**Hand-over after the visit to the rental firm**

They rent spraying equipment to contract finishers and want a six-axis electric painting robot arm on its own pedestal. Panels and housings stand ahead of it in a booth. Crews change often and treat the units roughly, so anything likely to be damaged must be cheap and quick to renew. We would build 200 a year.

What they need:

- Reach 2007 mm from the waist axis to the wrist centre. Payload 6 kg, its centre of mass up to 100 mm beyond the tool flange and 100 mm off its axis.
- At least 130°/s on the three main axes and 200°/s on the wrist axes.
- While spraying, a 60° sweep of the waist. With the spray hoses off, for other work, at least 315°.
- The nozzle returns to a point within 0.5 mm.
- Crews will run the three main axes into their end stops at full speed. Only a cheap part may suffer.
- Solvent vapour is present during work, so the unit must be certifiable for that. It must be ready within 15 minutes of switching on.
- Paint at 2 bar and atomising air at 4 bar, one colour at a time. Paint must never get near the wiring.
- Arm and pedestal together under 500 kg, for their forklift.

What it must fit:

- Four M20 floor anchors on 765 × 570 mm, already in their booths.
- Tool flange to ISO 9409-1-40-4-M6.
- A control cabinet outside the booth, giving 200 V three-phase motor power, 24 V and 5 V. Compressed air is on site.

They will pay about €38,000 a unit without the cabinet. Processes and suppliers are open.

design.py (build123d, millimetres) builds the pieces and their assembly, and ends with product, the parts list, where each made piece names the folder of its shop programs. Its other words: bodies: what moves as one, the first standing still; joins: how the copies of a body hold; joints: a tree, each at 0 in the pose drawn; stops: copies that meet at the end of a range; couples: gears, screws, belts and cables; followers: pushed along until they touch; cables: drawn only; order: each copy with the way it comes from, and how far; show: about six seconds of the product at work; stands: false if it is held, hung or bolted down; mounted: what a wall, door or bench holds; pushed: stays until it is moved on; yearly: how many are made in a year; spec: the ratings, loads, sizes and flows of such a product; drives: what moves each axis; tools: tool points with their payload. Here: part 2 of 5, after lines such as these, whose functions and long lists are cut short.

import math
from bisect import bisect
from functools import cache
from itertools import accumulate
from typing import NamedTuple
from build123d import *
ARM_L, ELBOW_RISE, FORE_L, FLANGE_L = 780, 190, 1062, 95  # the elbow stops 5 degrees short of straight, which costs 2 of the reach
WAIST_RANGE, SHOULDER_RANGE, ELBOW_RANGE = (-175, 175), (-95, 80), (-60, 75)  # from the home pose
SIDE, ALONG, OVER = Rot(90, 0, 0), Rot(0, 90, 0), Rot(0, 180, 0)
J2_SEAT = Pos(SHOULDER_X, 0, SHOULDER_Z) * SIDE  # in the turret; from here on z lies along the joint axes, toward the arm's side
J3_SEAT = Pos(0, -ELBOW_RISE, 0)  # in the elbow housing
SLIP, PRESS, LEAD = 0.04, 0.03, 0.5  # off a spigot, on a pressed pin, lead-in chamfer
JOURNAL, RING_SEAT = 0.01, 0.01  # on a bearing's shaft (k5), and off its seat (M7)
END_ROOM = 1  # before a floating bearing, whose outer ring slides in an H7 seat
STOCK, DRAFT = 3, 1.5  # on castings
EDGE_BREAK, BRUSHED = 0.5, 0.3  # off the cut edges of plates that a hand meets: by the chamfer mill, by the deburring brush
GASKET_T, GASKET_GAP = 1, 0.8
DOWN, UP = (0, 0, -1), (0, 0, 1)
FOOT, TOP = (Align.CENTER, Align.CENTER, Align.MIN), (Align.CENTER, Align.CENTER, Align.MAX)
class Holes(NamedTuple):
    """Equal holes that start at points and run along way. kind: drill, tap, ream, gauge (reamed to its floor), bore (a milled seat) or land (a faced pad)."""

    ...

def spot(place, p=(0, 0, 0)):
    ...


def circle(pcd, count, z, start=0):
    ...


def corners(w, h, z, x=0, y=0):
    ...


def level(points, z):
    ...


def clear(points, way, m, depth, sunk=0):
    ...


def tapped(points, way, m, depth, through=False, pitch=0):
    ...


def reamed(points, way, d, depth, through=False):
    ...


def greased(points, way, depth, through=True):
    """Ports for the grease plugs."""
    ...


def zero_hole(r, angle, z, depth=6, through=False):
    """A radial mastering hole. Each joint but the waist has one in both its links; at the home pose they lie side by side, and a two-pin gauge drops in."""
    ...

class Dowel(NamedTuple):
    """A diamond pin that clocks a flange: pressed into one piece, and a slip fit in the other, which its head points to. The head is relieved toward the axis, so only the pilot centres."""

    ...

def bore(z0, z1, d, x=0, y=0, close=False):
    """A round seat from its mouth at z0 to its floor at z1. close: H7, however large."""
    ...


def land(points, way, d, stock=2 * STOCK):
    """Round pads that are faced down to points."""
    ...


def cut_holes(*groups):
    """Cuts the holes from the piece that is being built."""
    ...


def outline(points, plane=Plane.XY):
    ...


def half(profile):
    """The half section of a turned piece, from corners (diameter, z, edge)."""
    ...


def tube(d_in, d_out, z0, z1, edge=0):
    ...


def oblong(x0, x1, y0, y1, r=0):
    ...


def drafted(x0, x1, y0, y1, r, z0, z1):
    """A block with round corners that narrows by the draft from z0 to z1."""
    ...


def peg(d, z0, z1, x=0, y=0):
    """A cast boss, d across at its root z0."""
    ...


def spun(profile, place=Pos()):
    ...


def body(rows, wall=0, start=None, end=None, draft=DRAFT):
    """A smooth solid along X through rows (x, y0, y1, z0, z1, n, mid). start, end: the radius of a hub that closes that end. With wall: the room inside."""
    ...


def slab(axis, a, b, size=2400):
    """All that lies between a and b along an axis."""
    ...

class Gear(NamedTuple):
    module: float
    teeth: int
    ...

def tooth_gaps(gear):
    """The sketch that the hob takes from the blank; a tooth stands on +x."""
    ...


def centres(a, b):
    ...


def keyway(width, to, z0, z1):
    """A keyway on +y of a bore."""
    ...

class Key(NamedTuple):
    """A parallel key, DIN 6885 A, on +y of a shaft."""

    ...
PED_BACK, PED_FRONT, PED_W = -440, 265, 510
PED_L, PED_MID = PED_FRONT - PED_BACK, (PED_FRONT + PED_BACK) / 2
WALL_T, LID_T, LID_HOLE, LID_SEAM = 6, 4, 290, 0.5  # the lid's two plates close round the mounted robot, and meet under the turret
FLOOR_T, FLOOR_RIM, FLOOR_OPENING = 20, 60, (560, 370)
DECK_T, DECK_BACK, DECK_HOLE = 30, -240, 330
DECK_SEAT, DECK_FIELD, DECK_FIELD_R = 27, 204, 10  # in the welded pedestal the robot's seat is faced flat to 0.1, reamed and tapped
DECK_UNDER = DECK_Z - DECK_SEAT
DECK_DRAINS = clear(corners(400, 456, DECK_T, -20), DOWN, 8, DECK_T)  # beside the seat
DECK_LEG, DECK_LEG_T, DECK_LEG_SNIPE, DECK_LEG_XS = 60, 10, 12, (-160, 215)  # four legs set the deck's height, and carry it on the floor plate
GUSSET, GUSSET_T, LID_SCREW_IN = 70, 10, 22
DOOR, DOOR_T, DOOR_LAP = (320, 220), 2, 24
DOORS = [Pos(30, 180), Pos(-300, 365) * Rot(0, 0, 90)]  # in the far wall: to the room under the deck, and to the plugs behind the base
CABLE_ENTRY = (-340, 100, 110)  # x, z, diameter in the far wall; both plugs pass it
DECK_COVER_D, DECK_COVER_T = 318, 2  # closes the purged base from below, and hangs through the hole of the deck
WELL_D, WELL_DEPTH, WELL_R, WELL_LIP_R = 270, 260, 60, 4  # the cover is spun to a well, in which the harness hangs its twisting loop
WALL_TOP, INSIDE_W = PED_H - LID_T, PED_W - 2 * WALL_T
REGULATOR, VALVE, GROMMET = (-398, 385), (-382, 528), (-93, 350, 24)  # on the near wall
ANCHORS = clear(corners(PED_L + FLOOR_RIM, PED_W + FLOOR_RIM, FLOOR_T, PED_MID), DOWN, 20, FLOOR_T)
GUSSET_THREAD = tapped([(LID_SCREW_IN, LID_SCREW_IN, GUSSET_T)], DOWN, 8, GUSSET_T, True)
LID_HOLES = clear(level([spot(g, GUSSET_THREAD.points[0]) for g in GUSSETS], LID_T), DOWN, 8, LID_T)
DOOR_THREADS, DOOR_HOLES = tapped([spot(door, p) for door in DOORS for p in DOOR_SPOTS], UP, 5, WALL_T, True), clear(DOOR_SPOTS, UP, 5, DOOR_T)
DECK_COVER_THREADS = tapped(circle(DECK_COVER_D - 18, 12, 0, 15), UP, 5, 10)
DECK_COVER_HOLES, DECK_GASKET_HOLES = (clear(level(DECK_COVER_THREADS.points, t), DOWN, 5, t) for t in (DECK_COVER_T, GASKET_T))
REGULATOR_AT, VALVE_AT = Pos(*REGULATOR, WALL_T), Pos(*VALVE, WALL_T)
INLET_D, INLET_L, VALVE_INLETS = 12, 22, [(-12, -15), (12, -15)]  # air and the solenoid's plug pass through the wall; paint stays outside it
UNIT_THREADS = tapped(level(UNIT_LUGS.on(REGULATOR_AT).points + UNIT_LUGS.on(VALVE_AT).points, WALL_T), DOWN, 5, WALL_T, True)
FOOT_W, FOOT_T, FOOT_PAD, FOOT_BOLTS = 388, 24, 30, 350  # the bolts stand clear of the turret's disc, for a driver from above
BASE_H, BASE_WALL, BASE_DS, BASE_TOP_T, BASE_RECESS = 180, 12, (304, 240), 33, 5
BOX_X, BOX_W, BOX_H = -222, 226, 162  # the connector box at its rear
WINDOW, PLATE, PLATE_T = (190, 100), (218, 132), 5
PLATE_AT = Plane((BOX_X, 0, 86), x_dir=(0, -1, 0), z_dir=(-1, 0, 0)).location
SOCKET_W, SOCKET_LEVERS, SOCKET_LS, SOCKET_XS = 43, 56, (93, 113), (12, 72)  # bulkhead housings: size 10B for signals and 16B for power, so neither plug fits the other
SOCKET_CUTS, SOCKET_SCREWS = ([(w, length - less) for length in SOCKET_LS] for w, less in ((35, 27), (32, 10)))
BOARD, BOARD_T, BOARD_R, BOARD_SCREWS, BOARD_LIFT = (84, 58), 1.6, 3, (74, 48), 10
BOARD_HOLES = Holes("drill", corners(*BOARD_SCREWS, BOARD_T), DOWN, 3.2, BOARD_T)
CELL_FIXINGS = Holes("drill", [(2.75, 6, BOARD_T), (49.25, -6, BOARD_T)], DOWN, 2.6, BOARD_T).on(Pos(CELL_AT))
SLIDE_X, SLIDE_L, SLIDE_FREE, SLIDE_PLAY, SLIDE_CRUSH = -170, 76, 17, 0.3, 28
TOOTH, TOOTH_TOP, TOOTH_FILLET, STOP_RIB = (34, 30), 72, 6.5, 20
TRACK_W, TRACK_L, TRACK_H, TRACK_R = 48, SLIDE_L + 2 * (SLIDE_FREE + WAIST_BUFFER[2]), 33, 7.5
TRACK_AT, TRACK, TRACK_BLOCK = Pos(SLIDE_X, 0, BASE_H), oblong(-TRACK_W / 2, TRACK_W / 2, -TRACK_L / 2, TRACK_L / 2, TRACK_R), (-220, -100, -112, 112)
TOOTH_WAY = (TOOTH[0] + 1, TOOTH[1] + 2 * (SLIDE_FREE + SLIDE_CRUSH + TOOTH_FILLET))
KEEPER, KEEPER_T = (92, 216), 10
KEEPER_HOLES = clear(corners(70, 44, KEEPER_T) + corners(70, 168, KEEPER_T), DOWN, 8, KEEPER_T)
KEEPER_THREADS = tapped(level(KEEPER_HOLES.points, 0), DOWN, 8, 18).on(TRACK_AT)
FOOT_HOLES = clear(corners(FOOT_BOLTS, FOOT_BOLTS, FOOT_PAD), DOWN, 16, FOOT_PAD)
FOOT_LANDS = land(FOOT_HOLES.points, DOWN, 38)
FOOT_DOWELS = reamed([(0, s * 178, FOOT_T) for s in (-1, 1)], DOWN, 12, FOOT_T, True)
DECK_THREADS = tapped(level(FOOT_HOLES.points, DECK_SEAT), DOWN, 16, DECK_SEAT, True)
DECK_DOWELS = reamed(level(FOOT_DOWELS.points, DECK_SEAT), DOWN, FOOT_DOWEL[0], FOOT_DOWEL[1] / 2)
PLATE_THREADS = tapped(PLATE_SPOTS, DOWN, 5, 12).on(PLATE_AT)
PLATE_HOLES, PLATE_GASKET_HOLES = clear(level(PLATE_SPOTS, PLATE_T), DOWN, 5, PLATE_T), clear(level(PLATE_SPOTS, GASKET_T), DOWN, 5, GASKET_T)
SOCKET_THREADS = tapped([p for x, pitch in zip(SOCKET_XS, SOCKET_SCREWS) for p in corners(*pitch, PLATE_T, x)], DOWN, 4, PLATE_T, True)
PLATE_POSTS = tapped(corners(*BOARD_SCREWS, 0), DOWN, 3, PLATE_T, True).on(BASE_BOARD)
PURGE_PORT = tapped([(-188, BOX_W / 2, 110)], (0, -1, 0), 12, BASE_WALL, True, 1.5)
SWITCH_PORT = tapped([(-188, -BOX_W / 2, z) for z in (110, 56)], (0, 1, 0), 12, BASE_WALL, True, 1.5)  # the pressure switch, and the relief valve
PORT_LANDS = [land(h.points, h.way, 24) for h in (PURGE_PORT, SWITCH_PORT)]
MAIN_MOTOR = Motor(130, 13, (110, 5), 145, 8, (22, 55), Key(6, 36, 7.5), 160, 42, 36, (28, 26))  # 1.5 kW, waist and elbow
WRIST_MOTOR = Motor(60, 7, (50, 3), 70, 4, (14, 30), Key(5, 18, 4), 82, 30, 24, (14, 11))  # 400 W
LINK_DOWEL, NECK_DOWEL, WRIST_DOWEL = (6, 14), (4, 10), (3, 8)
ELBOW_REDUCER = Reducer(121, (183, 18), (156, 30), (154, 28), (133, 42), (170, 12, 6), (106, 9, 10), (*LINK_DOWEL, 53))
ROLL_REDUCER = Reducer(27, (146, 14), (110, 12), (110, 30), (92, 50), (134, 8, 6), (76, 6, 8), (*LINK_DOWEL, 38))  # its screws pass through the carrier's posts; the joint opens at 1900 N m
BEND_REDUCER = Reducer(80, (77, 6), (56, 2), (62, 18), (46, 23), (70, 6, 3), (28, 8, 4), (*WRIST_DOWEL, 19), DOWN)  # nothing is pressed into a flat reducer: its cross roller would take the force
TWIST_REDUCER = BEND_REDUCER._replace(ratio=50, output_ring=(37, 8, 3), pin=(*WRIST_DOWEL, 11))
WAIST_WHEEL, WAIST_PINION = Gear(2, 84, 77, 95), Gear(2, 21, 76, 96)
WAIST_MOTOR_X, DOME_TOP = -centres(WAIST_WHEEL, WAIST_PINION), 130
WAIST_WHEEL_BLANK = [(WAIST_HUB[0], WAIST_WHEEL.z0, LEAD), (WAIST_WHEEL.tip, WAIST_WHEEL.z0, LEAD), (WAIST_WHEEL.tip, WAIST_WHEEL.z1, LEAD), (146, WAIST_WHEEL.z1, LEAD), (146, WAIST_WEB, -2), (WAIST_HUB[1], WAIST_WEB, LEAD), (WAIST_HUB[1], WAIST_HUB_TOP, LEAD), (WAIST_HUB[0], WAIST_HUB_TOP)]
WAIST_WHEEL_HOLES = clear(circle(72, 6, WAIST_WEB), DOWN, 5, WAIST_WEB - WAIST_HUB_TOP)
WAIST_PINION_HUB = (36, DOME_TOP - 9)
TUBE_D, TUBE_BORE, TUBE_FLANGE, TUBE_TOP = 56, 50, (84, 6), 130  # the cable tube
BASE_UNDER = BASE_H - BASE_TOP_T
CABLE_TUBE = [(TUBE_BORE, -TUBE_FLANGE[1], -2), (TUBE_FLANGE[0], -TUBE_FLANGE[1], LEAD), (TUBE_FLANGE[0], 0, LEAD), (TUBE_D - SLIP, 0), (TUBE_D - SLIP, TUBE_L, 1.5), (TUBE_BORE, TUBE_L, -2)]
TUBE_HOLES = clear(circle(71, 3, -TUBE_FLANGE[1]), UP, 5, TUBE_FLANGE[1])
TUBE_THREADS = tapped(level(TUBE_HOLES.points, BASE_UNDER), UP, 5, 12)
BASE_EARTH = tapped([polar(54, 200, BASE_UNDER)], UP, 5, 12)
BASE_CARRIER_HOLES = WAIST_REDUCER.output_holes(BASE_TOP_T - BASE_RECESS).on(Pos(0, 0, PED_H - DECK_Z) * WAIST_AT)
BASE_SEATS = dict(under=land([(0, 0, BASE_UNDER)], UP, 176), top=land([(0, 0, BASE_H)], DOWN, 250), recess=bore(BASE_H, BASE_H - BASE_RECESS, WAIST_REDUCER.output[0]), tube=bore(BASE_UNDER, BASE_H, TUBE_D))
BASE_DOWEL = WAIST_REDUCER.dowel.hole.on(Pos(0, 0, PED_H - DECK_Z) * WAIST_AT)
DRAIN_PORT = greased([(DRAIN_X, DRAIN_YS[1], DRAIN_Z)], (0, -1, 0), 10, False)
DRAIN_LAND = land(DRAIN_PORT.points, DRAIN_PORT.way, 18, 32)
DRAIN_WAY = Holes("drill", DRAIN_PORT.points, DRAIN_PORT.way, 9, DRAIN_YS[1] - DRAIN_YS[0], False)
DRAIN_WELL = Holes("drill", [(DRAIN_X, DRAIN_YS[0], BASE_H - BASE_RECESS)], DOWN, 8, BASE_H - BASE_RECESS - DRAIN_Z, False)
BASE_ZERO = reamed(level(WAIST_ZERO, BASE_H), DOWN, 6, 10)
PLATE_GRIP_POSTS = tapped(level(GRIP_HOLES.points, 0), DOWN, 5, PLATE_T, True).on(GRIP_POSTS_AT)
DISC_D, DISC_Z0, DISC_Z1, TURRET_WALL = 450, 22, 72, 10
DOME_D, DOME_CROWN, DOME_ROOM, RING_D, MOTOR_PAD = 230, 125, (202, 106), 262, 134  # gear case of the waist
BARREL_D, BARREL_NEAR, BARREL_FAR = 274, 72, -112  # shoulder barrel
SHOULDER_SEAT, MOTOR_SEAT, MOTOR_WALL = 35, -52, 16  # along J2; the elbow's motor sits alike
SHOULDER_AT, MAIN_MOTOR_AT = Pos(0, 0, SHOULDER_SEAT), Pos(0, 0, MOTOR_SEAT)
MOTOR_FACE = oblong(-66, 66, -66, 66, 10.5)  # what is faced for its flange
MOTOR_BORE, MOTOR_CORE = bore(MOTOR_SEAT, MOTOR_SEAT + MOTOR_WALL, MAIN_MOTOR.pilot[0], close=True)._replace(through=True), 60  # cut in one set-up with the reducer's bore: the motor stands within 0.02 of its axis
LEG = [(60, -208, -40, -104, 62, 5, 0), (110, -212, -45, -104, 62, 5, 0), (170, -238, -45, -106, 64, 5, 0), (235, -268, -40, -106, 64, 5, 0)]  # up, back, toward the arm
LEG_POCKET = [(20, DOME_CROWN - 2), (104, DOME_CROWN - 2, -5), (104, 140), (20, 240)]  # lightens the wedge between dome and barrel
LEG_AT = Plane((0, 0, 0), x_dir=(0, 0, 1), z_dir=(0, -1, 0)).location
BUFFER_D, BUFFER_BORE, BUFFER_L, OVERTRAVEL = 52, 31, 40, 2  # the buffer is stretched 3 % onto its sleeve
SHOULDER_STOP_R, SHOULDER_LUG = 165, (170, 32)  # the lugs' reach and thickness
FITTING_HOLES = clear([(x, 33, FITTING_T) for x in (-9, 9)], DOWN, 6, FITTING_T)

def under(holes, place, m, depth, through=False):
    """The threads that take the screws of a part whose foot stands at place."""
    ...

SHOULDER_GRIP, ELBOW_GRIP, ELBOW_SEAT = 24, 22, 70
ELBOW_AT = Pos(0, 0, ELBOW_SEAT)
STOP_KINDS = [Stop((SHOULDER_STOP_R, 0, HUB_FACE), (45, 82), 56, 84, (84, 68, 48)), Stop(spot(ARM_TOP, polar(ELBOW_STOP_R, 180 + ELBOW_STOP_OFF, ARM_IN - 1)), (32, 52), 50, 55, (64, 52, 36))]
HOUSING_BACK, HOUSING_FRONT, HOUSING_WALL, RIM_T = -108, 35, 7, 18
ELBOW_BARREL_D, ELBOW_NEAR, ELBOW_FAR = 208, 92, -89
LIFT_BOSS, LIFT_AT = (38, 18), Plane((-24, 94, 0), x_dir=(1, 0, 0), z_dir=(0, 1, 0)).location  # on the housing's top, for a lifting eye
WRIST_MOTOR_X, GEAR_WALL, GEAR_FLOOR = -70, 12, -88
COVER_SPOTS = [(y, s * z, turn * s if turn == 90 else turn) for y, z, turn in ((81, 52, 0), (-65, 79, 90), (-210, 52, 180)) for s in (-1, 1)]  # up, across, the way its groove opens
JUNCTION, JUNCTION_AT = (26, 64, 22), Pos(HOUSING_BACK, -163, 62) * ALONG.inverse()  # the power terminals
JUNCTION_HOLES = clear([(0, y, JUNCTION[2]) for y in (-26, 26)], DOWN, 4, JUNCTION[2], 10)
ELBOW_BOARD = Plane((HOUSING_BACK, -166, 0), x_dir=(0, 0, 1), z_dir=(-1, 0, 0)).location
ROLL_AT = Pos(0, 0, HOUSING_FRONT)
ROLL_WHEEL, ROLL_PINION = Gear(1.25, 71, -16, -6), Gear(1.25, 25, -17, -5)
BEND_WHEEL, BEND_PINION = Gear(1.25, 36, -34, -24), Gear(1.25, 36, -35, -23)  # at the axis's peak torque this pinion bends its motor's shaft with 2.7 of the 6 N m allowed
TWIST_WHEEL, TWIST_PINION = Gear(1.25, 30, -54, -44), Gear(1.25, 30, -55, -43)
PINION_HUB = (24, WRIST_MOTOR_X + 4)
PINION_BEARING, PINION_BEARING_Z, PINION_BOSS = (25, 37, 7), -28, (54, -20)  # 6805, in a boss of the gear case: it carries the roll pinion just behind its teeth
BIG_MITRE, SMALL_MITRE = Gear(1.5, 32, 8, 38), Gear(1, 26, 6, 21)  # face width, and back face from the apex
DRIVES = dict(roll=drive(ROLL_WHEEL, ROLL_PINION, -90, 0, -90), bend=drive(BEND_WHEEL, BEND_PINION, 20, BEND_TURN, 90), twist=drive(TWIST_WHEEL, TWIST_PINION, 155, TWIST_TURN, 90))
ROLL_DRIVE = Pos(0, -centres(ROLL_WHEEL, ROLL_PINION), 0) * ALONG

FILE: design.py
HOUSING_SEATS = dict(
    flange=land([(0, 0, ELBOW_SEAT)], DOWN, ELBOW_REDUCER.flange[0] + 3).on(J3_SEAT), case=bore(ELBOW_SEAT, 38, ELBOW_REDUCER.pilot[0], close=True).on(J3_SEAT),
    spigot=MOTOR_BORE.on(J3_SEAT),
    roll=bore(HOUSING_FRONT, HOUSING_FRONT - 18, ROLL_REDUCER.pilot[0]).on(ALONG),
    motors=Holes("bore", [spot(ALONG * DRIVES[name][0]) for name in ("bend", "twist")], (1, 0, 0), WRIST_MOTOR.pilot[0], GEAR_WALL),
    roll_motor=bore(WRIST_MOTOR_X, WRIST_MOTOR_X + 4, WRIST_MOTOR.pilot[0]).on(ROLL_DRIVE), relief=bore(WRIST_MOTOR_X + 4, PINION_BEARING_Z - 1, PINION_BEARING[1] + 2).on(ROLL_DRIVE),
    bearing=bore(PINION_BEARING_Z - 1, PINION_BOSS[1] + 1, PINION_BEARING[1] - RING_SEAT).on(ROLL_DRIVE))
HOUSING_THREADS = dict(
    elbow=ELBOW_REDUCER.seat_threads(20).on(J3_SEAT * ELBOW_AT), motor=MAIN_MOTOR.threads(MOTOR_WALL)._replace(through=True).on(J3_SEAT * MAIN_MOTOR_AT),
    grease=greased(circle(152, 2, MOTOR_SEAT - STOCK), UP, MOTOR_WALL + STOCK).on(J3_SEAT), roll=ROLL_REDUCER.seat_threads(18, True).on(ALONG * ROLL_AT),
    motors=tapped([p for seat, _ in DRIVES.values() for p in WRIST_MOTOR.threads(0).on(ALONG * seat).points], (1, 0, 0), 4, GEAR_WALL, True),
    cover=tapped([(HOUSING_BACK, y, z) for y, z, _ in COVER_SPOTS], (1, 0, 0), 6, 12), board=tapped(corners(*BOARD_SCREWS, 0), DOWN, 3, 8).on(ELBOW_BOARD),
    junction=under(JUNCTION_HOLES, JUNCTION_AT, 4, 10), earth=tapped([(HOUSING_BACK, -150, -62)], (1, 0, 0), 5, 10), lift=tapped([(0, 0, 0)], DOWN, 8, 11).on(LIFT_AT),
    fill=greased([(-17, -42, 87)], DOWN, HOUSING_WALL + 1), drain=greased([(-17, -74, -87)], UP, HOUSING_WALL + 1))  # of the wrist's gear case
HOUSING_ZERO = zero_hole(ELBOW_BARREL_D / 2 - 1, 0, 55).on(J3_SEAT)

# ---------------------------------------------------------------- nose, forearm and wrist neck; z along the forearm
NOSE_END, NOSE_DS, ROLL_SEAL = 125, (154, 138), (95, 110, 9)
WEAR_D = ROLL_SEAL[0] + 0.5
WEAR_SLEEVE = tube(ROLL_SEAL[0] - PRESS, WEAR_D, 108, 129)  # hardened and ground, under the lip of the roll seal
NOSE_SEAT, ROLL_OUT = HOUSING_FRONT + ROLL_REDUCER.flange[1], HOUSING_FRONT + ROLL_REDUCER.output[1]
NOSE = [(ROLL_REDUCER.flange[0], HOUSING_FRONT + 0.5, LEAD), (NOSE_DS[0], HOUSING_FRONT + 0.5, 1), (NOSE_DS[0], 70, -60), (NOSE_DS[1], NOSE_END, -4), (ROLL_SEAL[1], NOSE_END, 1), (ROLL_SEAL[1], NOSE_END - ROLL_SEAL[2]), (100, NOSE_END - ROLL_SEAL[2]), (100, ROLL_OUT + 5), (112, ROLL_OUT - 1), (112, NOSE_SEAT, LEAD), (ROLL_REDUCER.flange[0], NOSE_SEAT)]
NOSE_HOLES = clear(ROLL_REDUCER.case_spots(NOSE_END), DOWN, ROLL_REDUCER.case_ring[2], NOSE_END - NOSE_SEAT, 18)
NOSE_FLAT = (70, 56)  # from the axis, and from where on
NOSE_FITTING = ALONG.inverse() * Pos(102, -22, NOSE_FLAT[0]) * Rot(0, 0, 15)
NOSE_THREADS = under(FITTING_HOLES, NOSE_FITTING, 6, 12)
ROLL_HUB, ROLL_HUB_END = (58, 36), HOUSING_FRONT - 21  # the reducer's hollow input
FORE_END, FORE_DS, FORE_FLANGE, FORE_WALL, FORE_SPIGOTS = 737, (84, 90), 108, 5, (58, 70)
ROOT_BEARING, ROOT_Z = (20, 47, 14), ROLL_OUT - 4  # 6204; without it the hollow shaft would whirl at its top speed
FOREARM_BORE = [(ROOT_BEARING[1] - 2 * STOCK, ROOT_Z - STOCK), (ROOT_BEARING[1] - 2 * STOCK, 100, -4), (FORE_DS[0] - 2 * FORE_WALL, 130, -20), (FORE_DS[0] - 2 * FORE_WALL, 230), (FORE_DS[1] - 2 * FORE_WALL, 630), (84, 690, -20), (FORE_SPIGOTS[1] - 6, 718, -4), (FORE_SPIGOTS[1] - 6, FORE_END + STOCK)]
FOREARM_SKIN = [(ROLL_SEAL[0] + 5, 131), (FORE_DS[0], 146, -10), (FORE_DS[0], 230), (FORE_DS[1], 630, -200), (FORE_FLANGE, 715, -60)]
ROLL_OUTPUT_HOLES = clear(ROLL_REDUCER.output_spots(-ROLL_REDUCER.pilot[1]), UP, ROLL_REDUCER.output_ring[2], ROLL_REDUCER.pilot[1] + ROLL_REDUCER.output[1])
FOREARM_REAR = tapped(ROLL_REDUCER.output_spots(ROLL_OUT), UP, ROLL_REDUCER.output_ring[2], 21)
FOREARM_DOWEL = ROLL_REDUCER.dowel.hole.on(ROLL_AT)
NOSE_ZERO, FOREARM_ZERO = zero_hole(73, -90, 100), zero_hole(ROLL_SEAL[0] / 2, -90, 132.5)
NECK_D, NECK_FLANGE_T, FORK_BACK, CROSS_X, NECK_SPIGOT, NECK_DRILL = 86, 12, -172, -120, 56, 40
NECK_END, APEX = FORE_L + FORK_BACK, FORE_L + CROSS_X
NECK_TIP = APEX - BIG_MITRE.z1
SHAFT_BEARING, ROD_BEARING, CROSS_BEARING, IDLER_BEARING, TILT_BEARING = (20, 32, 7), (8, 14, 4), (10, 19, 5), (10, 22, 6), (50, 65, 7)  # 6804, MF148, 6800, 6900, 6810
SHAFT_SEAT, ROD_SEAT, CROSS_SEAT, IDLER_SEAT, TILT_BEARING_SEAT = (b[1] - RING_SEAT for b in (SHAFT_BEARING, ROD_BEARING, CROSS_BEARING, IDLER_BEARING, TILT_BEARING))
NECK_SHOULDER = NECK_TIP - 2 * SHAFT_BEARING[2]
NECK = [(62, FORE_END - 6, LEAD), (FORE_SPIGOTS[1] - SLIP, FORE_END - 6, 1), (FORE_SPIGOTS[1] - SLIP, FORE_END), (FORE_FLANGE, FORE_END, LEAD), (FORE_FLANGE, FORE_END + NECK_FLANGE_T, 1), (NECK_D, FORE_END + NECK_FLANGE_T, -1), (NECK_D, NECK_END, LEAD), (NECK_SPIGOT - SLIP, NECK_END), (NECK_SPIGOT - SLIP, NECK_TIP, 1), (SHAFT_SEAT, NECK_TIP, LEAD), (SHAFT_SEAT, NECK_SHOULDER), (28, NECK_SHOULDER), (28, NECK_SHOULDER - 4), (NECK_DRILL, NECK_SHOULDER - 4), (NECK_DRILL, NECK_SHOULDER - 7), (62, NECK_SHOULDER - 18)]
NECK_HOLES = clear(circle(97, 8, FORE_END + NECK_FLANGE_T, 22.5), DOWN, 5, NECK_FLANGE_T)
FOREARM_FRONT = tapped(level(NECK_HOLES.points, FORE_END), DOWN, 5, 11)
NECK_THREADS = tapped(corners(28, 68, NECK_END), DOWN, 6, 17)
NECK_DOWELS = [Dowel(*NECK_DOWEL, (48.5, 0, FORE_END)), Dowel(*NECK_DOWEL, (35.5, 0, NECK_END))]  # to the forearm, and to the fork
NECK_KEEPERS = tapped(circle(41, 2, NECK_TIP, 90), DOWN, 4, 11)
EYE_Y, EYE_Z, EYE_BOSS, EYE_H, EYE_STUD = 58, 660, 30, 22.5, 17  # eye bolt DIN 580 M10
EYE_THREAD = tapped([(0, EYE_Y, EYE_Z)], (0, -1, 0), 10, EYE_STUD, True)
EYE_LAND = land(EYE_THREAD.points, EYE_THREAD.way, EYE_BOSS + 2)
STRAP_Z, STRAP_W, STRAP_T, STRAP_TURN = 152, 54, 2.5, 160

# ---------------------------------------------------------------- the two long shafts
# The two bearings in the neck locate the hollow shaft. The root bearing and the one in the roll wheel float: 30 K of warming move them 0.3 toward their seats' floors.
SHAFT_D, SHAFT_BORE, ROD_D, ROD_FLAT, ROD_FLANGE, SHAFT_LEAD = 20, 13, 8, 3.3, 0.8, 0.7
SHAFT_ENDS = (BEND_WHEEL.z0 - 2, APEX - SMALL_MITRE.z1 - ROD_FLANGE)
ROD_SEATS = [reamed([(0, 0, z)], way, ROD_SEAT, ROD_BEARING[2] + 1) for z, way in zip(SHAFT_ENDS, (UP, DOWN))]
ROD_ENDS = (TWIST_WHEEL.z0, APEX - 11)
SHAFT_KEY, CROSS_KEY, TWIST_KEY = Key(4, 10, 8), Key(3, 8, 3.2), Key(3, 8, 2.2)  # the twist motor's peak of 3.8 N m presses a twist key's flank with 140 MPa
SHAFT_KEYS = (BEND_WHEEL.z0 + 6, APEX - 29)
SMALL_KEY_Z = 16  # from the apex of a small mitre gear
ROD_KEYS = (TWIST_WHEEL.z0 + 6, APEX - SMALL_KEY_Z)
TWIST_HUB_END = SHAFT_ENDS[0] - ROD_FLANGE
ROD_FLATS = [(TWIST_WHEEL.z1 + 0.5, 6), (APEX - 20.5, 6)]  # from, long
BUSH, BUSH_ZS = tube(ROD_D + SLIP, SHAFT_BORE - 0.2, 0, 12, SHAFT_LEAD), (280, 600)  # bonded into the grease-packed hollow shaft, on a mandrel; they raise the rod's whirling speed to 9500 rpm
ROLL_WHEEL_SEAT = (SHAFT_BEARING[1], ROLL_WHEEL.z0 + SHAFT_BEARING[2] + END_ROOM)  # across, floor
ROLL_WHEEL_BLANK = [(ROLL_WHEEL_SEAT[0], ROLL_WHEEL.z0, LEAD), (ROLL_WHEEL.tip, ROLL_WHEEL.z0, LEAD), (ROLL_WHEEL.tip, ROLL_WHEEL.z1, LEAD), (56, ROLL_WHEEL.z1, -1), (56, ROLL_HUB_END, LEAD), (ROLL_HUB[1] - SLIP, ROLL_HUB_END), (ROLL_HUB[1] - SLIP, ROLL_HUB_END + 4, LEAD), (28, ROLL_HUB_END + 4, LEAD), (28, ROLL_WHEEL_SEAT[1]), ROLL_WHEEL_SEAT]
ROLL_WHEEL_HOLES = clear(circle(47, 4, ROLL_WHEEL.z0, 45), UP, 4, ROLL_HUB_END - ROLL_WHEEL.z0)
ROLL_HUB_THREADS = tapped(level(ROLL_WHEEL_HOLES.points, ROLL_HUB_END - HOUSING_FRONT), UP, 4, 13)


def hubbed(gear, d, hub, end, neck=None):
    """The blank of a gear with a hub on one side that ends at end. neck: the steps between the two."""
    face, back = (gear.z0, gear.z1) if end > gear.z1 else (gear.z1, gear.z0)
    return [(d, face, LEAD), (gear.tip, face, LEAD), (gear.tip, back, LEAD), *(neck or [(hub, back, -0.8)]), (hub, end, LEAD), (d, end, LEAD)]


def set_screw(z, hub, d, m):
    """A radial thread on -y of a hub."""
    return tapped([(0, -hub / 2, z)], (0, 1, 0), m, (hub - d) / 2 + 1, True)


WAIST_PINION_BLANK = hubbed(WAIST_PINION, MAIN_MOTOR.shaft[0], *WAIST_PINION_HUB)
WAIST_PINION_SCREW = set_screw(WAIST_PINION_HUB[1] - 10, WAIST_PINION_HUB[0], MAIN_MOTOR.shaft[0], 6)
PINIONS = dict(roll=ROLL_PINION, bend=BEND_PINION, twist=TWIST_PINION)
PINION_JOURNAL, PINION_SHOULDER = PINION_BEARING[0] + JOURNAL, PINION_BEARING_Z + PINION_BEARING[2]
PINION_NECKS = dict(roll=[(27.5, ROLL_PINION.z0), (27.5, PINION_SHOULDER), (PINION_JOURNAL, PINION_SHOULDER), (PINION_JOURNAL, PINION_BEARING_Z - 1), (PINION_HUB[0], PINION_BEARING_Z - 3)])
PINION_BLANKS = {name: hubbed(gear, WRIST_MOTOR.shaft[0], *PINION_HUB, PINION_NECKS.get(name)) for name, gear in PINIONS.items()}
PINION_SCREW = set_screw(PINION_HUB[1] + 5.5, PINION_HUB[0], WRIST_MOTOR.shaft[0], 4)
BEND_WHEEL_BLANK = hubbed(BEND_WHEEL, SHAFT_D, 32, ROLL_WHEEL.z0 - 1)
BEND_WHEEL_SCREW = set_screw(BEND_WHEEL.z1 + 3.5, 32, SHAFT_D, 4)
TWIST_WHEEL_BLANK = [*hubbed(TWIST_WHEEL, ROD_D, 18, TWIST_HUB_END - 0.6)[:5], (10, TWIST_HUB_END - 0.6), (10, TWIST_HUB_END), (ROD_D, TWIST_HUB_END, 0.3)]
TWIST_WHEEL_SCREW = set_screw(TWIST_WHEEL.z1 + 3.5, 18, ROD_D, 3)

# ---------------------------------------------------------------- wrist; z along J5
FORK_R, FORK_Z, GAP_Z, GAP_X = 45, 50, 40.5, -86
TRAIN = Gear(1, 60, 60, 68)  # three of these in each cheek
IDLER_X, TRAIN_HUB = -centres(TRAIN, TRAIN), 57
TILT_R, TILT_Z, TILT_SHOULDER, TILT_END, TILT_D = 39, 38, 39, 46, TWIST_REDUCER.flange[0]
BEND_SEAL, MITRE_BEARING_X = (BEND_REDUCER.front[0], 70, 5), 21  # the lip runs on the reducer's ground case; a 6804 carries the twist mitre gear
SLEEVE_D, BIG_SLEEVE_D, SLEEVE_IN = 38, 54, SMALL_MITRE.z1 + 1.5
TRAIN_BLANK = [(CROSS_BEARING[0], TRAIN_HUB, 0.3), (12.8, TRAIN_HUB), (20, TRAIN.z0), (TRAIN.tip, TRAIN.z0, LEAD), (TRAIN.tip, TRAIN.z1, LEAD), (CROSS_BEARING[0], TRAIN.z1, LEAD)]
IDLER_Z = TRAIN.z0 + 1
IDLER_BLANK = [(19, TRAIN.z0), (TRAIN.tip, TRAIN.z0, LEAD), (TRAIN.tip, TRAIN.z1, LEAD), (IDLER_SEAT, TRAIN.z1, LEAD), (IDLER_SEAT, IDLER_Z), (19, IDLER_Z)]
IDLER_TOP, CROSS_END, CROSS_KEY_Z = IDLER_Z + IDLER_BEARING[2], TRAIN.z1 - 0.5, TRAIN.z0 + 2.5
IDLER_PIN = [(0, GAP_Z + 1), (10 + PRESS, GAP_Z + 1, LEAD), (10 + PRESS, FORK_Z), (13, FORK_Z), (13, IDLER_Z), (IDLER_BEARING[0] + JOURNAL, IDLER_Z), (IDLER_BEARING[0] + JOURNAL, IDLER_TOP - 0.3, LEAD), (0, IDLER_TOP - 0.3)]
IDLER_THREAD, CROSS_THREAD = tapped([(0, 0, IDLER_TOP - 0.3)], DOWN, 4, 10), tapped([(0, 0, CROSS_END)], DOWN, 4, 10)


def cross_shaft(tip, d, collar):
    """A cross shaft: its mitre gear's seat from tip to the collar, then two bearings and a spur gear."""
    journal, seat = CROSS_BEARING[0] + JOURNAL, CROSS_BEARING[0] - 0.01
    return [(0, tip), (d, tip, LEAD), (d, collar), (12.6, collar), (12.6, collar + 1.5), (journal, collar + 1.5), (journal, TRAIN_HUB - 1), (seat, TRAIN_HUB - 0.2), (seat, CROSS_END, LEAD), (0, CROSS_END)]


def sleeve_bore(inner):
    """The inner bearing takes the mitre gear's thrust on its shoulder; the outer one stands off its own."""
    w, d, floor = CROSS_BEARING[2], CROSS_SEAT, TRAIN_HUB - CROSS_BEARING[2] - 0.1
    return [(d, TRAIN_HUB, LEAD), (d, floor), (16.5, floor), (16.5, inner + w), (d, inner + w), (d, inner, LEAD)]


def spacer(inner):
    """Between the two inner rings, so that the gear's end screw clamps past the balls."""
    return tube(CROSS_BEARING[0] + 0.1, 12.8, inner + CROSS_BEARING[2], TRAIN_HUB - CROSS_BEARING[2], 0.3)


BIG_SLEEVE_IN, SLEEVE_LIP = BIG_MITRE.z1 + 1.5, FORK_Z + 0.5
TWIST_CROSS, BEND_CROSS = cross_shaft(11, ROD_D - 0.01, SMALL_MITRE.z1), cross_shaft(23, CROSS_BEARING[0] - 0.01, BIG_MITRE.z1)
TWIST_SPACER, BEND_SPACER = spacer(SLEEVE_IN), spacer(BIG_SLEEVE_IN)
SMALL_SCREW_Z, BIG_SCREW_Z, BIG_KEY_Z = 17.5, 31, 30
CROSS_FLAT = (SMALL_SCREW_Z - 3, 6)
TRUNNION = [(SLEEVE_D - SLIP, SLEEVE_IN, 1), (SLEEVE_D - SLIP, TILT_Z), (TILT_BEARING[0] + JOURNAL, TILT_Z, LEAD), (TILT_BEARING[0] + JOURNAL, SLEEVE_LIP), (54, SLEEVE_LIP), (54, SLEEVE_LIP + 2, LEAD), (28, SLEEVE_LIP + 2, -1), (28, TRAIN_HUB, LEAD), *sleeve_bore(SLEEVE_IN)]
BEND_SLEEVE = [(BIG_SLEEVE_D - SLIP, BIG_SLEEVE_IN, 1), (BIG_SLEEVE_D - SLIP, FORK_Z), (70, FORK_Z, LEAD), (70, FORK_Z + 4, LEAD), (28, FORK_Z + 4, -1), (28, TRAIN_HUB, LEAD), *sleeve_bore(BIG_SLEEVE_IN)]
TRUNNION_HOLES = clear(circle(44, 4, SLEEVE_LIP + 2, 45), DOWN, 3, SLEEVE_LIP + 2 - TILT_Z)
TRUNNION_THREADS = tapped(level(TRUNNION_HOLES.points, TILT_Z), DOWN, 3, 8)
BEND_SLEEVE_HOLES = clear(circle(62, 4, FORK_Z + 4, 45), DOWN, 3, 4)
CROSS, IDLER, BEND_AT, TWIST_AT = Pos(CROSS_X, 0, 0), Pos(IDLER_X, 0, 0), Pos(0, 0, -FORK_Z), Pos(0, 0, TILT_END + TWIST_REDUCER.flange[1])
WRIST_COVER_R, WRIST_COVER_H, WRIST_COVER_WALL, WRIST_COVER_BACK, WRIST_COVER_EDGE = 43, 27, 4, 6, 10
WRIST_COVER_SPOTS = corners(60, 73, 0)
WRIST_COVER_HOLES = clear(level(WRIST_COVER_SPOTS, WRIST_COVER_H), DOWN, 4, WRIST_COVER_H, 11)
WRIST_COVER_PORTS = greased([(s * 76, 0, WRIST_COVER_H) for s in (-1, 1)], DOWN, WRIST_COVER_BACK)  # each gear room of the wrist has an inlet and an outlet
CHEEKS = [IDLER * Pos(0, 0, FORK_Z), IDLER * OVER * Pos(0, 0, FORK_Z)]
FORK_BOLTS = clear([(GAP_X, y, x) for x, y, _ in NECK_THREADS.points], (-1, 0, 0), 6, GAP_X - FORK_BACK, 20)  # the counterbores end 4 short of the mitre gears' room
FORK_PORTS = [greased([(CROSS_X, s * FORK_R, 0)], (0, -s, 0), FORK_R - BIG_SLEEVE_D / 2) for s in (-1, 1)]
TILT_PORTS = [greased([(0, s * TILT_R, 0)], (0, -s, 0), TILT_R - SLEEVE_D / 2 + 1) for s in (-1, 1)]
FORK_DOWEL = NECK_DOWELS[1].hole.on(Pos(-FORE_L, 0, 0) * ALONG)
FORK_ZERO, TILT_ZERO = zero_hole(FORK_R - 1, 90, 45), zero_hole(TILT_R, 90, 25)
FORK_SEATS = dict(
    bearing=bore(FORK_Z, GAP_Z - 1, TILT_BEARING_SEAT), collar=bore(FORK_Z, TILT_Z, TILT_BEARING[0] + 0.5, CROSS_X), sleeve=bore(TILT_Z, 15, SLEEVE_D, CROSS_X),
    reducer=bore(-FORK_Z, 1 - GAP_Z, BEND_REDUCER.front[0]), big_sleeve=bore(-FORK_Z, -30, BIG_SLEEVE_D, CROSS_X), neck=bore(FORK_BACK, FORK_BACK + 18, NECK_SPIGOT).on(ALONG))
FORK_NEAR = dict(cover=tapped(WRIST_COVER_SPOTS, DOWN, 4, 12).on(CHEEKS[0]), trunnion=TRUNNION_THREADS.on(CROSS), pin=reamed([(IDLER_X, 0, FORK_Z)], DOWN, 10, FORK_Z - GAP_Z, True))
FORK_FAR = dict(cover=tapped(WRIST_COVER_SPOTS, DOWN, 4, 12).on(CHEEKS[1]), sleeve=tapped(level(BEND_SLEEVE_HOLES.points, FORK_Z), DOWN, 3, 10).on(CROSS * OVER), reducer=tapped(BEND_REDUCER.case_spots(-FORK_Z), UP, 3, FORK_Z - GAP_Z, True), pin=reamed([(IDLER_X, 0, -FORK_Z)], UP, 10, FORK_Z - GAP_Z, True))
BEND_OUT, BEND_GRIP = BEND_REDUCER.output[1] - FORK_Z, 8
TILT_SEATS = dict(
    sleeve=bore(TILT_Z, BEND_OUT + BEND_GRIP, SLEEVE_D), seal=bore(-TILT_Z, BEND_SEAL[2] - TILT_Z, BEND_SEAL[1]),
    relief=bore(BEND_SEAL[2] - TILT_Z, BEND_OUT - 4, BEND_REDUCER.front[0] + 2), pilot=bore(BEND_OUT - 4, BEND_OUT, BEND_REDUCER.output[0]),
    flange=bore(TILT_END, TILT_END - 2.5, TWIST_REDUCER.pilot[0]).on(ALONG), hub=bore(TILT_END - 2.5, MITRE_BEARING_X + 8, SHAFT_BEARING[1] + 2).on(ALONG),
    bearing=bore(MITRE_BEARING_X + 8, MITRE_BEARING_X, SHAFT_SEAT).on(ALONG), gear=bore(MITRE_BEARING_X, 8, 29).on(ALONG))
TILT_HOLES = dict(output=BEND_REDUCER.output_holes(BEND_GRIP).on(BEND_AT), trunnion=TRUNNION_THREADS, twist=tapped(TWIST_REDUCER.case_spots(TILT_END), DOWN, 3, 10).on(ALONG), dowel=BEND_REDUCER.dowel.seat.on(BEND_AT))

# ---------------------------------------------------------------- tool flange and gun; z along J6
TWIST_FLANGE, CAP_END, TOOL_D = TILT_END + TWIST_REDUCER.flange[1], 82, 50
TWIST_SEAL = (TOOL_D, 62, 7)
TWIST_OUT = TWIST_FLANGE + TWIST_REDUCER.output[1]
WRIST_CAP = [(TWIST_REDUCER.front[0], TWIST_FLANGE, LEAD), (TILT_D, TWIST_FLANGE, LEAD), (TILT_D, CAP_END, LEAD), (TWIST_SEAL[1], CAP_END, LEAD), (TWIST_SEAL[1], CAP_END - TWIST_SEAL[2]), (TOOL_D + 4, CAP_END - TWIST_SEAL[2]), (TOOL_D + 4, TWIST_OUT - 4), (TWIST_REDUCER.front[0], TWIST_OUT - 4)]
WRIST_CAP_HOLES = clear(TWIST_REDUCER.case_spots(CAP_END), DOWN, 3, CAP_END - TWIST_FLANGE)
CAP_ZERO, TOOL_ZERO = zero_hole(TILT_D / 2, 180, 73, 4), zero_hole(TOOL_D / 2, 180, 89, 4)
TOOL_RECESS, TOOL_PCD = (25, 6), 40  # ISO 9409-1-40-4-M6
TOOL_FLANGE = [(TWIST_REDUCER.output[0], TWIST_OUT), (TWIST_REDUCER.output[0], TWIST_OUT - 2.5, LEAD), (TOOL_D, TWIST_OUT - 2.5, LEAD), (TOOL_D, FLANGE_L, LEAD), (TOOL_RECESS[0], FLANGE_L, LEAD), (TOOL_RECESS[0], FLANGE_L - TOOL_RECESS[1]), (12, FLANGE_L - TOOL_RECESS[1], LEAD), (12, TWIST_OUT, LEAD)]
TWIST_OUTPUT_TURN = Rot(0, 0, 22.5)
FLANGE_DOWEL = TWIST_REDUCER.dowel.seat.on(TWIST_AT * TWIST_OUTPUT_TURN)
TOOL_SCREWS = clear(TWIST_REDUCER.output_spots(FLANGE_L), DOWN, 3, FLANGE_L - TWIST_OUT, FLANGE_L - TWIST_OUT - 7).on(TWIST_OUTPUT_TURN)
TOOL_THREADS, TOOL_DOWEL = tapped(circle(TOOL_PCD, 4, FLANGE_L, 45), DOWN, 6, 11), Dowel(*LINK_DOWEL, (TOOL_PCD / 2, 0, FLANGE_L))
POST_D, POST_END, POST_FLANGE, POST_T, POST_SPIGOT = 28, 146, 56, 8, (14, 6)
POST = [(0, FLANGE_L - 5), (TOOL_RECESS[0] - SLIP, FLANGE_L - 5, LEAD), (TOOL_RECESS[0] - SLIP, FLANGE_L), (POST_FLANGE, FLANGE_L, LEAD), (POST_FLANGE, FLANGE_L + POST_T, LEAD), (POST_D, FLANGE_L + POST_T, -1), (POST_D, POST_END, LEAD), (POST_SPIGOT[0] - SLIP, POST_END), (POST_SPIGOT[0] - SLIP, POST_END + POST_SPIGOT[1] - 1, LEAD), (0, POST_END + POST_SPIGOT[1] - 1)]
POST_HOLES = clear(level(TOOL_THREADS.points, FLANGE_L + POST_T), DOWN, 6, POST_T)
POST_DOWEL = reamed(level([TOOL_DOWEL.at], FLANGE_L + POST_T), DOWN, TOOL_DOWEL.d, POST_T, True)
HOLDER_DOWEL = Dowel(*WRIST_DOWEL, (10.5, 0, POST_END))  # clocks the holder
POST_PIN = HOLDER_DOWEL.seat
POST_THREAD = tapped([(0, 0, POST_END + POST_SPIGOT[1] - 1)], DOWN, 8, 21)
GUN_TURN, HOLDER_X, HOLDER, GUN_Y = 35, 171, (22, 38, -50, 42), -32  # the bar: thick, wide, and its two ends
HOLD = Pos(HOLDER_X, 0, 0) * Rot(0, 0, GUN_TURN)  # x along the gun, y along the bar
POST_IN_HOLDER = HOLD.inverse() * ALONG
HOLDER_SEAT = bore(POST_END, POST_END + POST_SPIGOT[1], POST_SPIGOT[0]).on(POST_IN_HOLDER)
HOLDER_PIN = HOLDER_DOWEL.hole.on(POST_IN_HOLDER)
HOLDER_SCREW = clear([(0, 0, HOLDER_X + 20)], DOWN, 8, HOLDER_X + 20 - POST_END, 20).on(POST_IN_HOLDER)
PORT_Z, PORT_D, PASSAGE_D = 12.5, 4, 8  # paint on one side, air on the other
PORT_CORD, PORT_RECESS, PORT_RINGS = 1.5, 1.15, (PASSAGE_D, 5)  # the O-rings at the coupling and at the gun
COUPLING_THREAD = tapped([(0, HOLDER[3], 0)], (0, -1, 0), 5, 12)
HOLDER_PASSAGES = Holes("drill", [(0, HOLDER[3], s * PORT_Z) for s in (-1, 1)], (0, -1, 0), PASSAGE_D, HOLDER[3] - GUN_Y + 3, False)
HOLDER_OUTLETS = Holes("drill", [(HOLDER[0] / 2, GUN_Y, s * PORT_Z) for s in (-1, 1)], (-1, 0, 0), PORT_D, HOLDER[0] / 2 - 1, False)
GUN_HOLES = clear([(-HOLDER[0] / 2, GUN_Y + y, 0) for y in (-10, 10)], (1, 0, 0), 5, HOLDER[0])
GUN_D, GUN_L, AIR_CAP_L, NOZZLE_D = 36, 44, 24, 1.2
GUN_AT = Pos(HOLDER[0] / 2, GUN_Y, 0) * ALONG
GUN_THREADS = tapped([(0, y, 0) for y in (-10, 10)], UP, 5, 11)


# ================================================================ made pieces: pedestal and base
def break_outline(p, side=-1):
    """Chamfers the outline of a plate's top face, or with 0 of its underside."""
    chamfer(p.faces().sort_by(Axis.Z)[side].outer_wire().edges(), EDGE_BREAK)


def make_floor_plate():
    with BuildPart() as p:
        with BuildSketch():
            with Locations((PED_MID, 0)):
                RectangleRounded(PED_L + 2 * FLOOR_RIM, PED_W + 2 * FLOOR_RIM, 25)
                RectangleRounded(*FLOOR_OPENING, 40, mode=Mode.SUBTRACT)
        extrude(amount=FLOOR_T)
        break_outline(p)
        cut_holes(ANCHORS)
        chamfer(p.edges().filter_by(GeomType.CIRCLE).group_by(SortBy.RADIUS)[0].group_by(Axis.Z)[-1], BRUSHED)
    return p.part


def make_near_wall():
    with BuildPart() as p:
        extrude(outline(oblong(PED_BACK, PED_FRONT, FLOOR_T, WALL_TOP)), WALL_T)
        with Locations(GROMMET[:2]):
            Cylinder(GROMMET[2] / 2, WALL_T, align=FOOT, mode=Mode.SUBTRACT)
        with Locations([spot(VALVE_AT, p)[:2] for p in VALVE_INLETS]):
            Cylinder(INLET_D / 2 + 2, WALL_T, align=FOOT, mode=Mode.SUBTRACT)
        break_outline(p)
        cut_holes(UNIT_THREADS)
    return p.part

def make_far_wall():
    with BuildPart() as p:
        with BuildSketch():
            add(outline(oblong(PED_BACK, PED_FRONT, FLOOR_T, WALL_TOP)))
            with Locations(DOORS):
                RectangleRounded(*DOOR, 30, mode=Mode.SUBTRACT)
            with Locations(CABLE_ENTRY[:2]):
                Circle(CABLE_ENTRY[2] / 2, mode=Mode.SUBTRACT)
        extrude(amount=WALL_T)
        break_outline(p, 0)
        cut_holes(DOOR_THREADS)
    return p.part


def make_end_wall():
    with BuildPart() as p:
        extrude(outline(oblong(-INSIDE_W / 2, INSIDE_W / 2, FLOOR_T, WALL_TOP)), WALL_T)
        chamfer(p.edges().filter_by(Axis.X).group_by(Axis.Y)[-1], BRUSHED)
    return p.part


def deck_field():
    """The robot's seat; it runs out over the deck's rear edge."""
    return outline(oblong(DECK_BACK - DECK_FIELD_R, DECK_FIELD, -DECK_FIELD, DECK_FIELD, DECK_FIELD_R), Plane.XY.offset(DECK_SEAT))


def make_deck():
    with BuildPart() as p:
        extrude(outline(oblong(DECK_BACK, PED_FRONT - WALL_T, -INSIDE_W / 2, INSIDE_W / 2)), DECK_T)
        Cylinder(DECK_HOLE / 2, DECK_T, align=FOOT, mode=Mode.SUBTRACT)
        extrude(deck_field(), DECK_T - DECK_SEAT, UP, mode=Mode.SUBTRACT)
        cut_holes(DECK_THREADS, DECK_DOWELS, DECK_DRAINS)
    return p.part


def make_deck_leg():
    with BuildPart() as p:
        extrude(outline([(0, FLOOR_T, DECK_LEG_SNIPE), (DECK_LEG, FLOOR_T), (DECK_LEG, DECK_UNDER), (0, DECK_UNDER, DECK_LEG_SNIPE)]), DECK_LEG_T)
    return p.part


def make_deck_cover():
    t = DECK_COVER_T
    inside = [(0, WELL_DEPTH), (WELL_D, WELL_DEPTH, -WELL_R), (WELL_D, 0, -WELL_LIP_R - t), (DECK_COVER_D, 0)]
    outside = [(DECK_COVER_D, t), (WELL_D + 2 * t, t, -WELL_LIP_R), (WELL_D + 2 * t, WELL_DEPTH + t, -WELL_R - t), (0, WELL_DEPTH + t)]
    return turned(inside + outside, DECK_COVER_HOLES)


def make_deck_gasket():
    with BuildPart() as p:
        Cylinder(DECK_COVER_D / 2, GASKET_T, align=FOOT)
        Cylinder(BASE_DS[0] / 2 - BASE_WALL, GASKET_T, align=FOOT, mode=Mode.SUBTRACT)
        cut_holes(DECK_GASKET_HOLES)
    return p.part


def make_gusset():
    with BuildPart() as p:
        extrude(outline([(0, 0), (GUSSET, 0), (GUSSET, 12), (12, GUSSET), (0, GUSSET)]), GUSSET_T)
        cut_holes(GUSSET_THREAD)
    return p.part


def lid_plate(x0, x1):
    with BuildPart() as p:
        with BuildSketch():
            add(outline(oblong(x0, x1, -PED_W / 2, PED_W / 2, 2)))
            Circle(LID_HOLE / 2, mode=Mode.SUBTRACT)
            add(outline(oblong(SLIDE_X - TOOTH[0] / 2 - 4, 0, -TOOTH_WAY[1] / 2, TOOTH_WAY[1] / 2, 4)), mode=Mode.SUBTRACT)
        extrude(amount=LID_T)
        break_outline(p)
        break_outline(p, 0)
        cut_holes(LID_HOLES._replace(points=[q for q in LID_HOLES.points if x0 < q[0] < x1]))
    return p.part


def make_lid():
    return lid_plate(PED_BACK, -LID_SEAM / 2)


def make_front_lid():
    return lid_plate(LID_SEAM / 2, PED_FRONT)


def make_door():
    with BuildPart() as p:
        with BuildSketch():
            RectangleRounded(DOOR[0] + 2 * DOOR_LAP, DOOR[1] + 2 * DOOR_LAP, 10)
        extrude(amount=DOOR_T)
        break_outline(p, 0)
        cut_holes(DOOR_HOLES)
    return p.part


@cache
def base_skin():
    """The base as the pattern leaves it, with its stock."""
    with BuildPart() as p:
        add(drafted(-FOOT_W / 2, FOOT_W / 2, -FOOT_W / 2, FOOT_W / 2, 18, -STOCK, FOOT_T))
        revolve(half([(0, 0), (BASE_DS[0] + 20, 0), (BASE_DS[0] + 20, FOOT_T), (BASE_DS[0], FOOT_T, -9), (BASE_DS[1], BASE_H + STOCK, -3), (0, BASE_H + STOCK)]), Axis.Z)
        add(drafted(BOX_X - 2 * STOCK, -40, -BOX_W / 2 - 4, BOX_W / 2 + 4, 10, -STOCK, BOX_H))
        add([peg(FOOT_LANDS.d - 4, FOOT_T - 2, FOOT_PAD + STOCK, x, y) for x, y, _ in FOOT_HOLES.points])
        add(drafted(*TRACK_BLOCK, 10, BOX_H - 2, BASE_H + STOCK))
        add(drafted(STOCK - TRACK_W / 2, TRACK_W / 2 - STOCK, STOCK - TRACK_L / 2, TRACK_L / 2 - STOCK, TRACK_R, STOCK + 1, STOCK - TRACK_H).moved(TRACK_AT), mode=Mode.SUBTRACT)
    return p.part


@cache
def base_room(past=1):
    """The base's core; it runs so far past each opening."""
    with BuildPart() as p:
        revolve(half([(0, -STOCK - past), (BASE_DS[0] - 3 * BASE_WALL, -STOCK - past), (BASE_DS[0] - 2 * BASE_WALL, -STOCK), (BASE_DS[0] - 2 * BASE_WALL, FOOT_T), (BASE_DS[1] - BASE_WALL, BASE_UNDER - STOCK, -10), (TUBE_D - 2 * STOCK, BASE_UNDER - STOCK), (TUBE_D - 2 * STOCK, BASE_H + STOCK), (TUBE_D - 3 * STOCK, BASE_H + STOCK + past), (0, BASE_H + STOCK + past)]), Axis.Z)
        extrude(outline(oblong(-WINDOW[0] / 2, WINDOW[0] / 2, -WINDOW[1] / 2, WINDOW[1] / 2, 8), Plane(PLATE_AT).offset(2 * STOCK + past)), -30 - past)
        extrude(outline(oblong(BASE_WALL - BOX_W / 2, BOX_W / 2 - BASE_WALL, -70, 52, 8), Plane(PLATE_AT).offset(-18)), -150)
    return p.part


def make_base():
    with BuildPart() as p:
        add(base_skin())
        add(base_room(), mode=Mode.SUBTRACT)
        add(slab("z", 0, BASE_H) & slab("x", BOX_X, 300), mode=Mode.INTERSECT)
        extrude(outline(TRACK, Plane(TRACK_AT)), TRACK_H, DOWN, mode=Mode.SUBTRACT)
        cut_holes(*BASE_SEATS.values(), FOOT_LANDS, FOOT_HOLES, FOOT_DOWELS, DECK_COVER_THREADS, BASE_CARRIER_HOLES, BASE_DOWEL, BASE_ZERO, TUBE_THREADS, BASE_EARTH, PLATE_THREADS, KEEPER_THREADS)
        cut_holes(*PORT_LANDS, PURGE_PORT, SWITCH_PORT, DRAIN_LAND, DRAIN_WAY, DRAIN_PORT, DRAIN_WELL)
    return p.part


def slide_side():
    """The stop slide's foot and tooth, seen from the waist's axis."""
    side = [(SLIDE_L / 2, -TRACK_H, 1), (SLIDE_L / 2, -SLIDE_PLAY, 1), (TOOTH[1] / 2, -SLIDE_PLAY, -TOOTH_FILLET), (TOOTH[1] / 2, TOOTH_TOP, 2)]
    return outline(side + [(-y, *rest) for y, *rest in side[::-1]], Plane.YZ)


def make_stop_slide():
    with BuildPart() as p:
        extrude(slide_side(), (TRACK_W - SLIDE_PLAY) / 2, both=True)
        with Locations([(s * (TOOTH[0] + TRACK_W) / 2, 0, -SLIDE_PLAY) for s in (-1, 1)]):
            Box(TRACK_W, SLIDE_L, 2 * TOOTH_TOP, align=FOOT, mode=Mode.SUBTRACT)
    return p.part


def make_stop_keeper():
    with BuildPart() as p:
        with BuildSketch():
            RectangleRounded(*KEEPER, 8)
            RectangleRounded(*TOOTH_WAY, 2, mode=Mode.SUBTRACT)
        extrude(amount=KEEPER_T)
        cut_holes(KEEPER_HOLES)
    return p.part


def make_connector_plate():
    with BuildPart() as p:
        with BuildSketch():
            RectangleRounded(*PLATE, 6)
            for x, cut in zip(SOCKET_XS, SOCKET_CUTS):
                with Locations((x, 0)):
                    RectangleRounded(*cut, 3, mode=Mode.SUBTRACT)
        extrude(amount=PLATE_T)
        cut_holes(PLATE_HOLES, SOCKET_THREADS, PLATE_POSTS, PLATE_GRIP_POSTS)
    return p.part


def make_connector_gasket():
    with BuildPart() as p:
        with BuildSketch():
            RectangleRounded(*PLATE, 6)
            RectangleRounded(*WINDOW, 8, mode=Mode.SUBTRACT)
        extrude(amount=GASKET_T)
        cut_holes(PLATE_GASKET_HOLES)
    return p.part


def make_encoder_board():
    with BuildPart() as p:
        with BuildSketch():
            RectangleRounded(*BOARD, BOARD_R)
        extrude(amount=BOARD_T)
        cut_holes(BOARD_HOLES, CELL_FIXINGS)
    return p.part


def turned(profile, *holes):
    with BuildPart() as p:
        revolve(half(profile), Axis.Z)
        cut_holes(*holes)
    return p.part


def geared(blank, gear, key, *holes):
    with BuildPart() as p:
        revolve(half(blank), Axis.Z)
        extrude(tooth_gaps(gear), gear.z1 - gear.z0, UP, mode=Mode.SUBTRACT)
        if key:
            keyway(key.width, key.way, min(c[1] for c in blank), max(c[1] for c in blank))
        cut_holes(*holes)
    return p.part


def make_stop_sleeve():
    return turned(STOP_KINDS[0].sleeve)


def make_elbow_stop_sleeve():
    return turned(STOP_KINDS[1].sleeve)


def make_cable_tube():
    return turned(CABLE_TUBE, TUBE_HOLES)


def make_waist_wheel():
    return geared(WAIST_WHEEL_BLANK, WAIST_WHEEL, None, WAIST_WHEEL_HOLES)


def make_waist_pinion():
    return geared(WAIST_PINION_BLANK, WAIST_PINION, MAIN_MOTOR.key, WAIST_PINION_SCREW)


# ================================================================ turret
def lugs(ends, r, lug, root, z0, z1):
    """Two lugs that stand out from a barrel, beyond the ends of a buffer's way at radius r."""
    reach, t = lug
    past = OVERTRAVEL + math.degrees(math.asin((BUFFER_D + t) / 2 / r))
    return [drafted(root, reach, -t / 2 - 1, t / 2 + 1, 5, z0, z1).moved(Rot(0, 0, a)) for a in (min(ends) - past, max(ends) + past)]


def motor_face(barrel):
    return outline(MOTOR_FACE, Plane(barrel * MAIN_MOTOR_AT))


def face_for_motor(barrel):
    extrude(motor_face(barrel), 2 * STOCK, -Plane(barrel).z_dir, mode=Mode.SUBTRACT)


BARREL = [(0, BARREL_FAR), (BARREL_D - 8, BARREL_FAR, -4), (BARREL_D, 0), (BARREL_D - 4, BARREL_NEAR, -6), (0, BARREL_NEAR)]
DOME = [(0, DISC_Z0), (DISC_D, DISC_Z0), (DISC_D - 4, DISC_Z1, -8), (DOME_D + 16, DISC_Z1, -8), (DOME_D, DOME_CROWN, -5), (0, DOME_CROWN)]


@cache
def turret_deck():
    """The disc, the gear dome and the motor's pad: what the pattern draws."""
    with BuildPart() as p:
        revolve(half(DOME), Axis.Z)
        add(drafted(WAIST_MOTOR_X - MOTOR_PAD / 2, WAIST_MOTOR_X + MOTOR_PAD / 2, -MOTOR_PAD / 2, MOTOR_PAD / 2, 12, DISC_Z1 - 2, DOME_TOP + STOCK))
    return p.part


@cache
def turret_skin():
    with BuildPart() as p:
        add(turret_deck())
        add(body(LEG).moved(LEG_AT) - Solid.extrude(outline(LEG_POCKET, Plane.XZ.offset(LEG[0][4] - 2 * TURRET_WALL)), (0, LEG[0][4] - LEG[0][3] - 4 * TURRET_WALL, 0)))
        add(spun(BARREL, J2_SEAT))
        add([lug.moved(J2_SEAT) for lug in lugs([90 + a for a in SHOULDER_RANGE], SHOULDER_STOP_R, SHOULDER_LUG, BARREL_D / 2 - 14, 0, BARREL_NEAR - 4)])
    return p.part
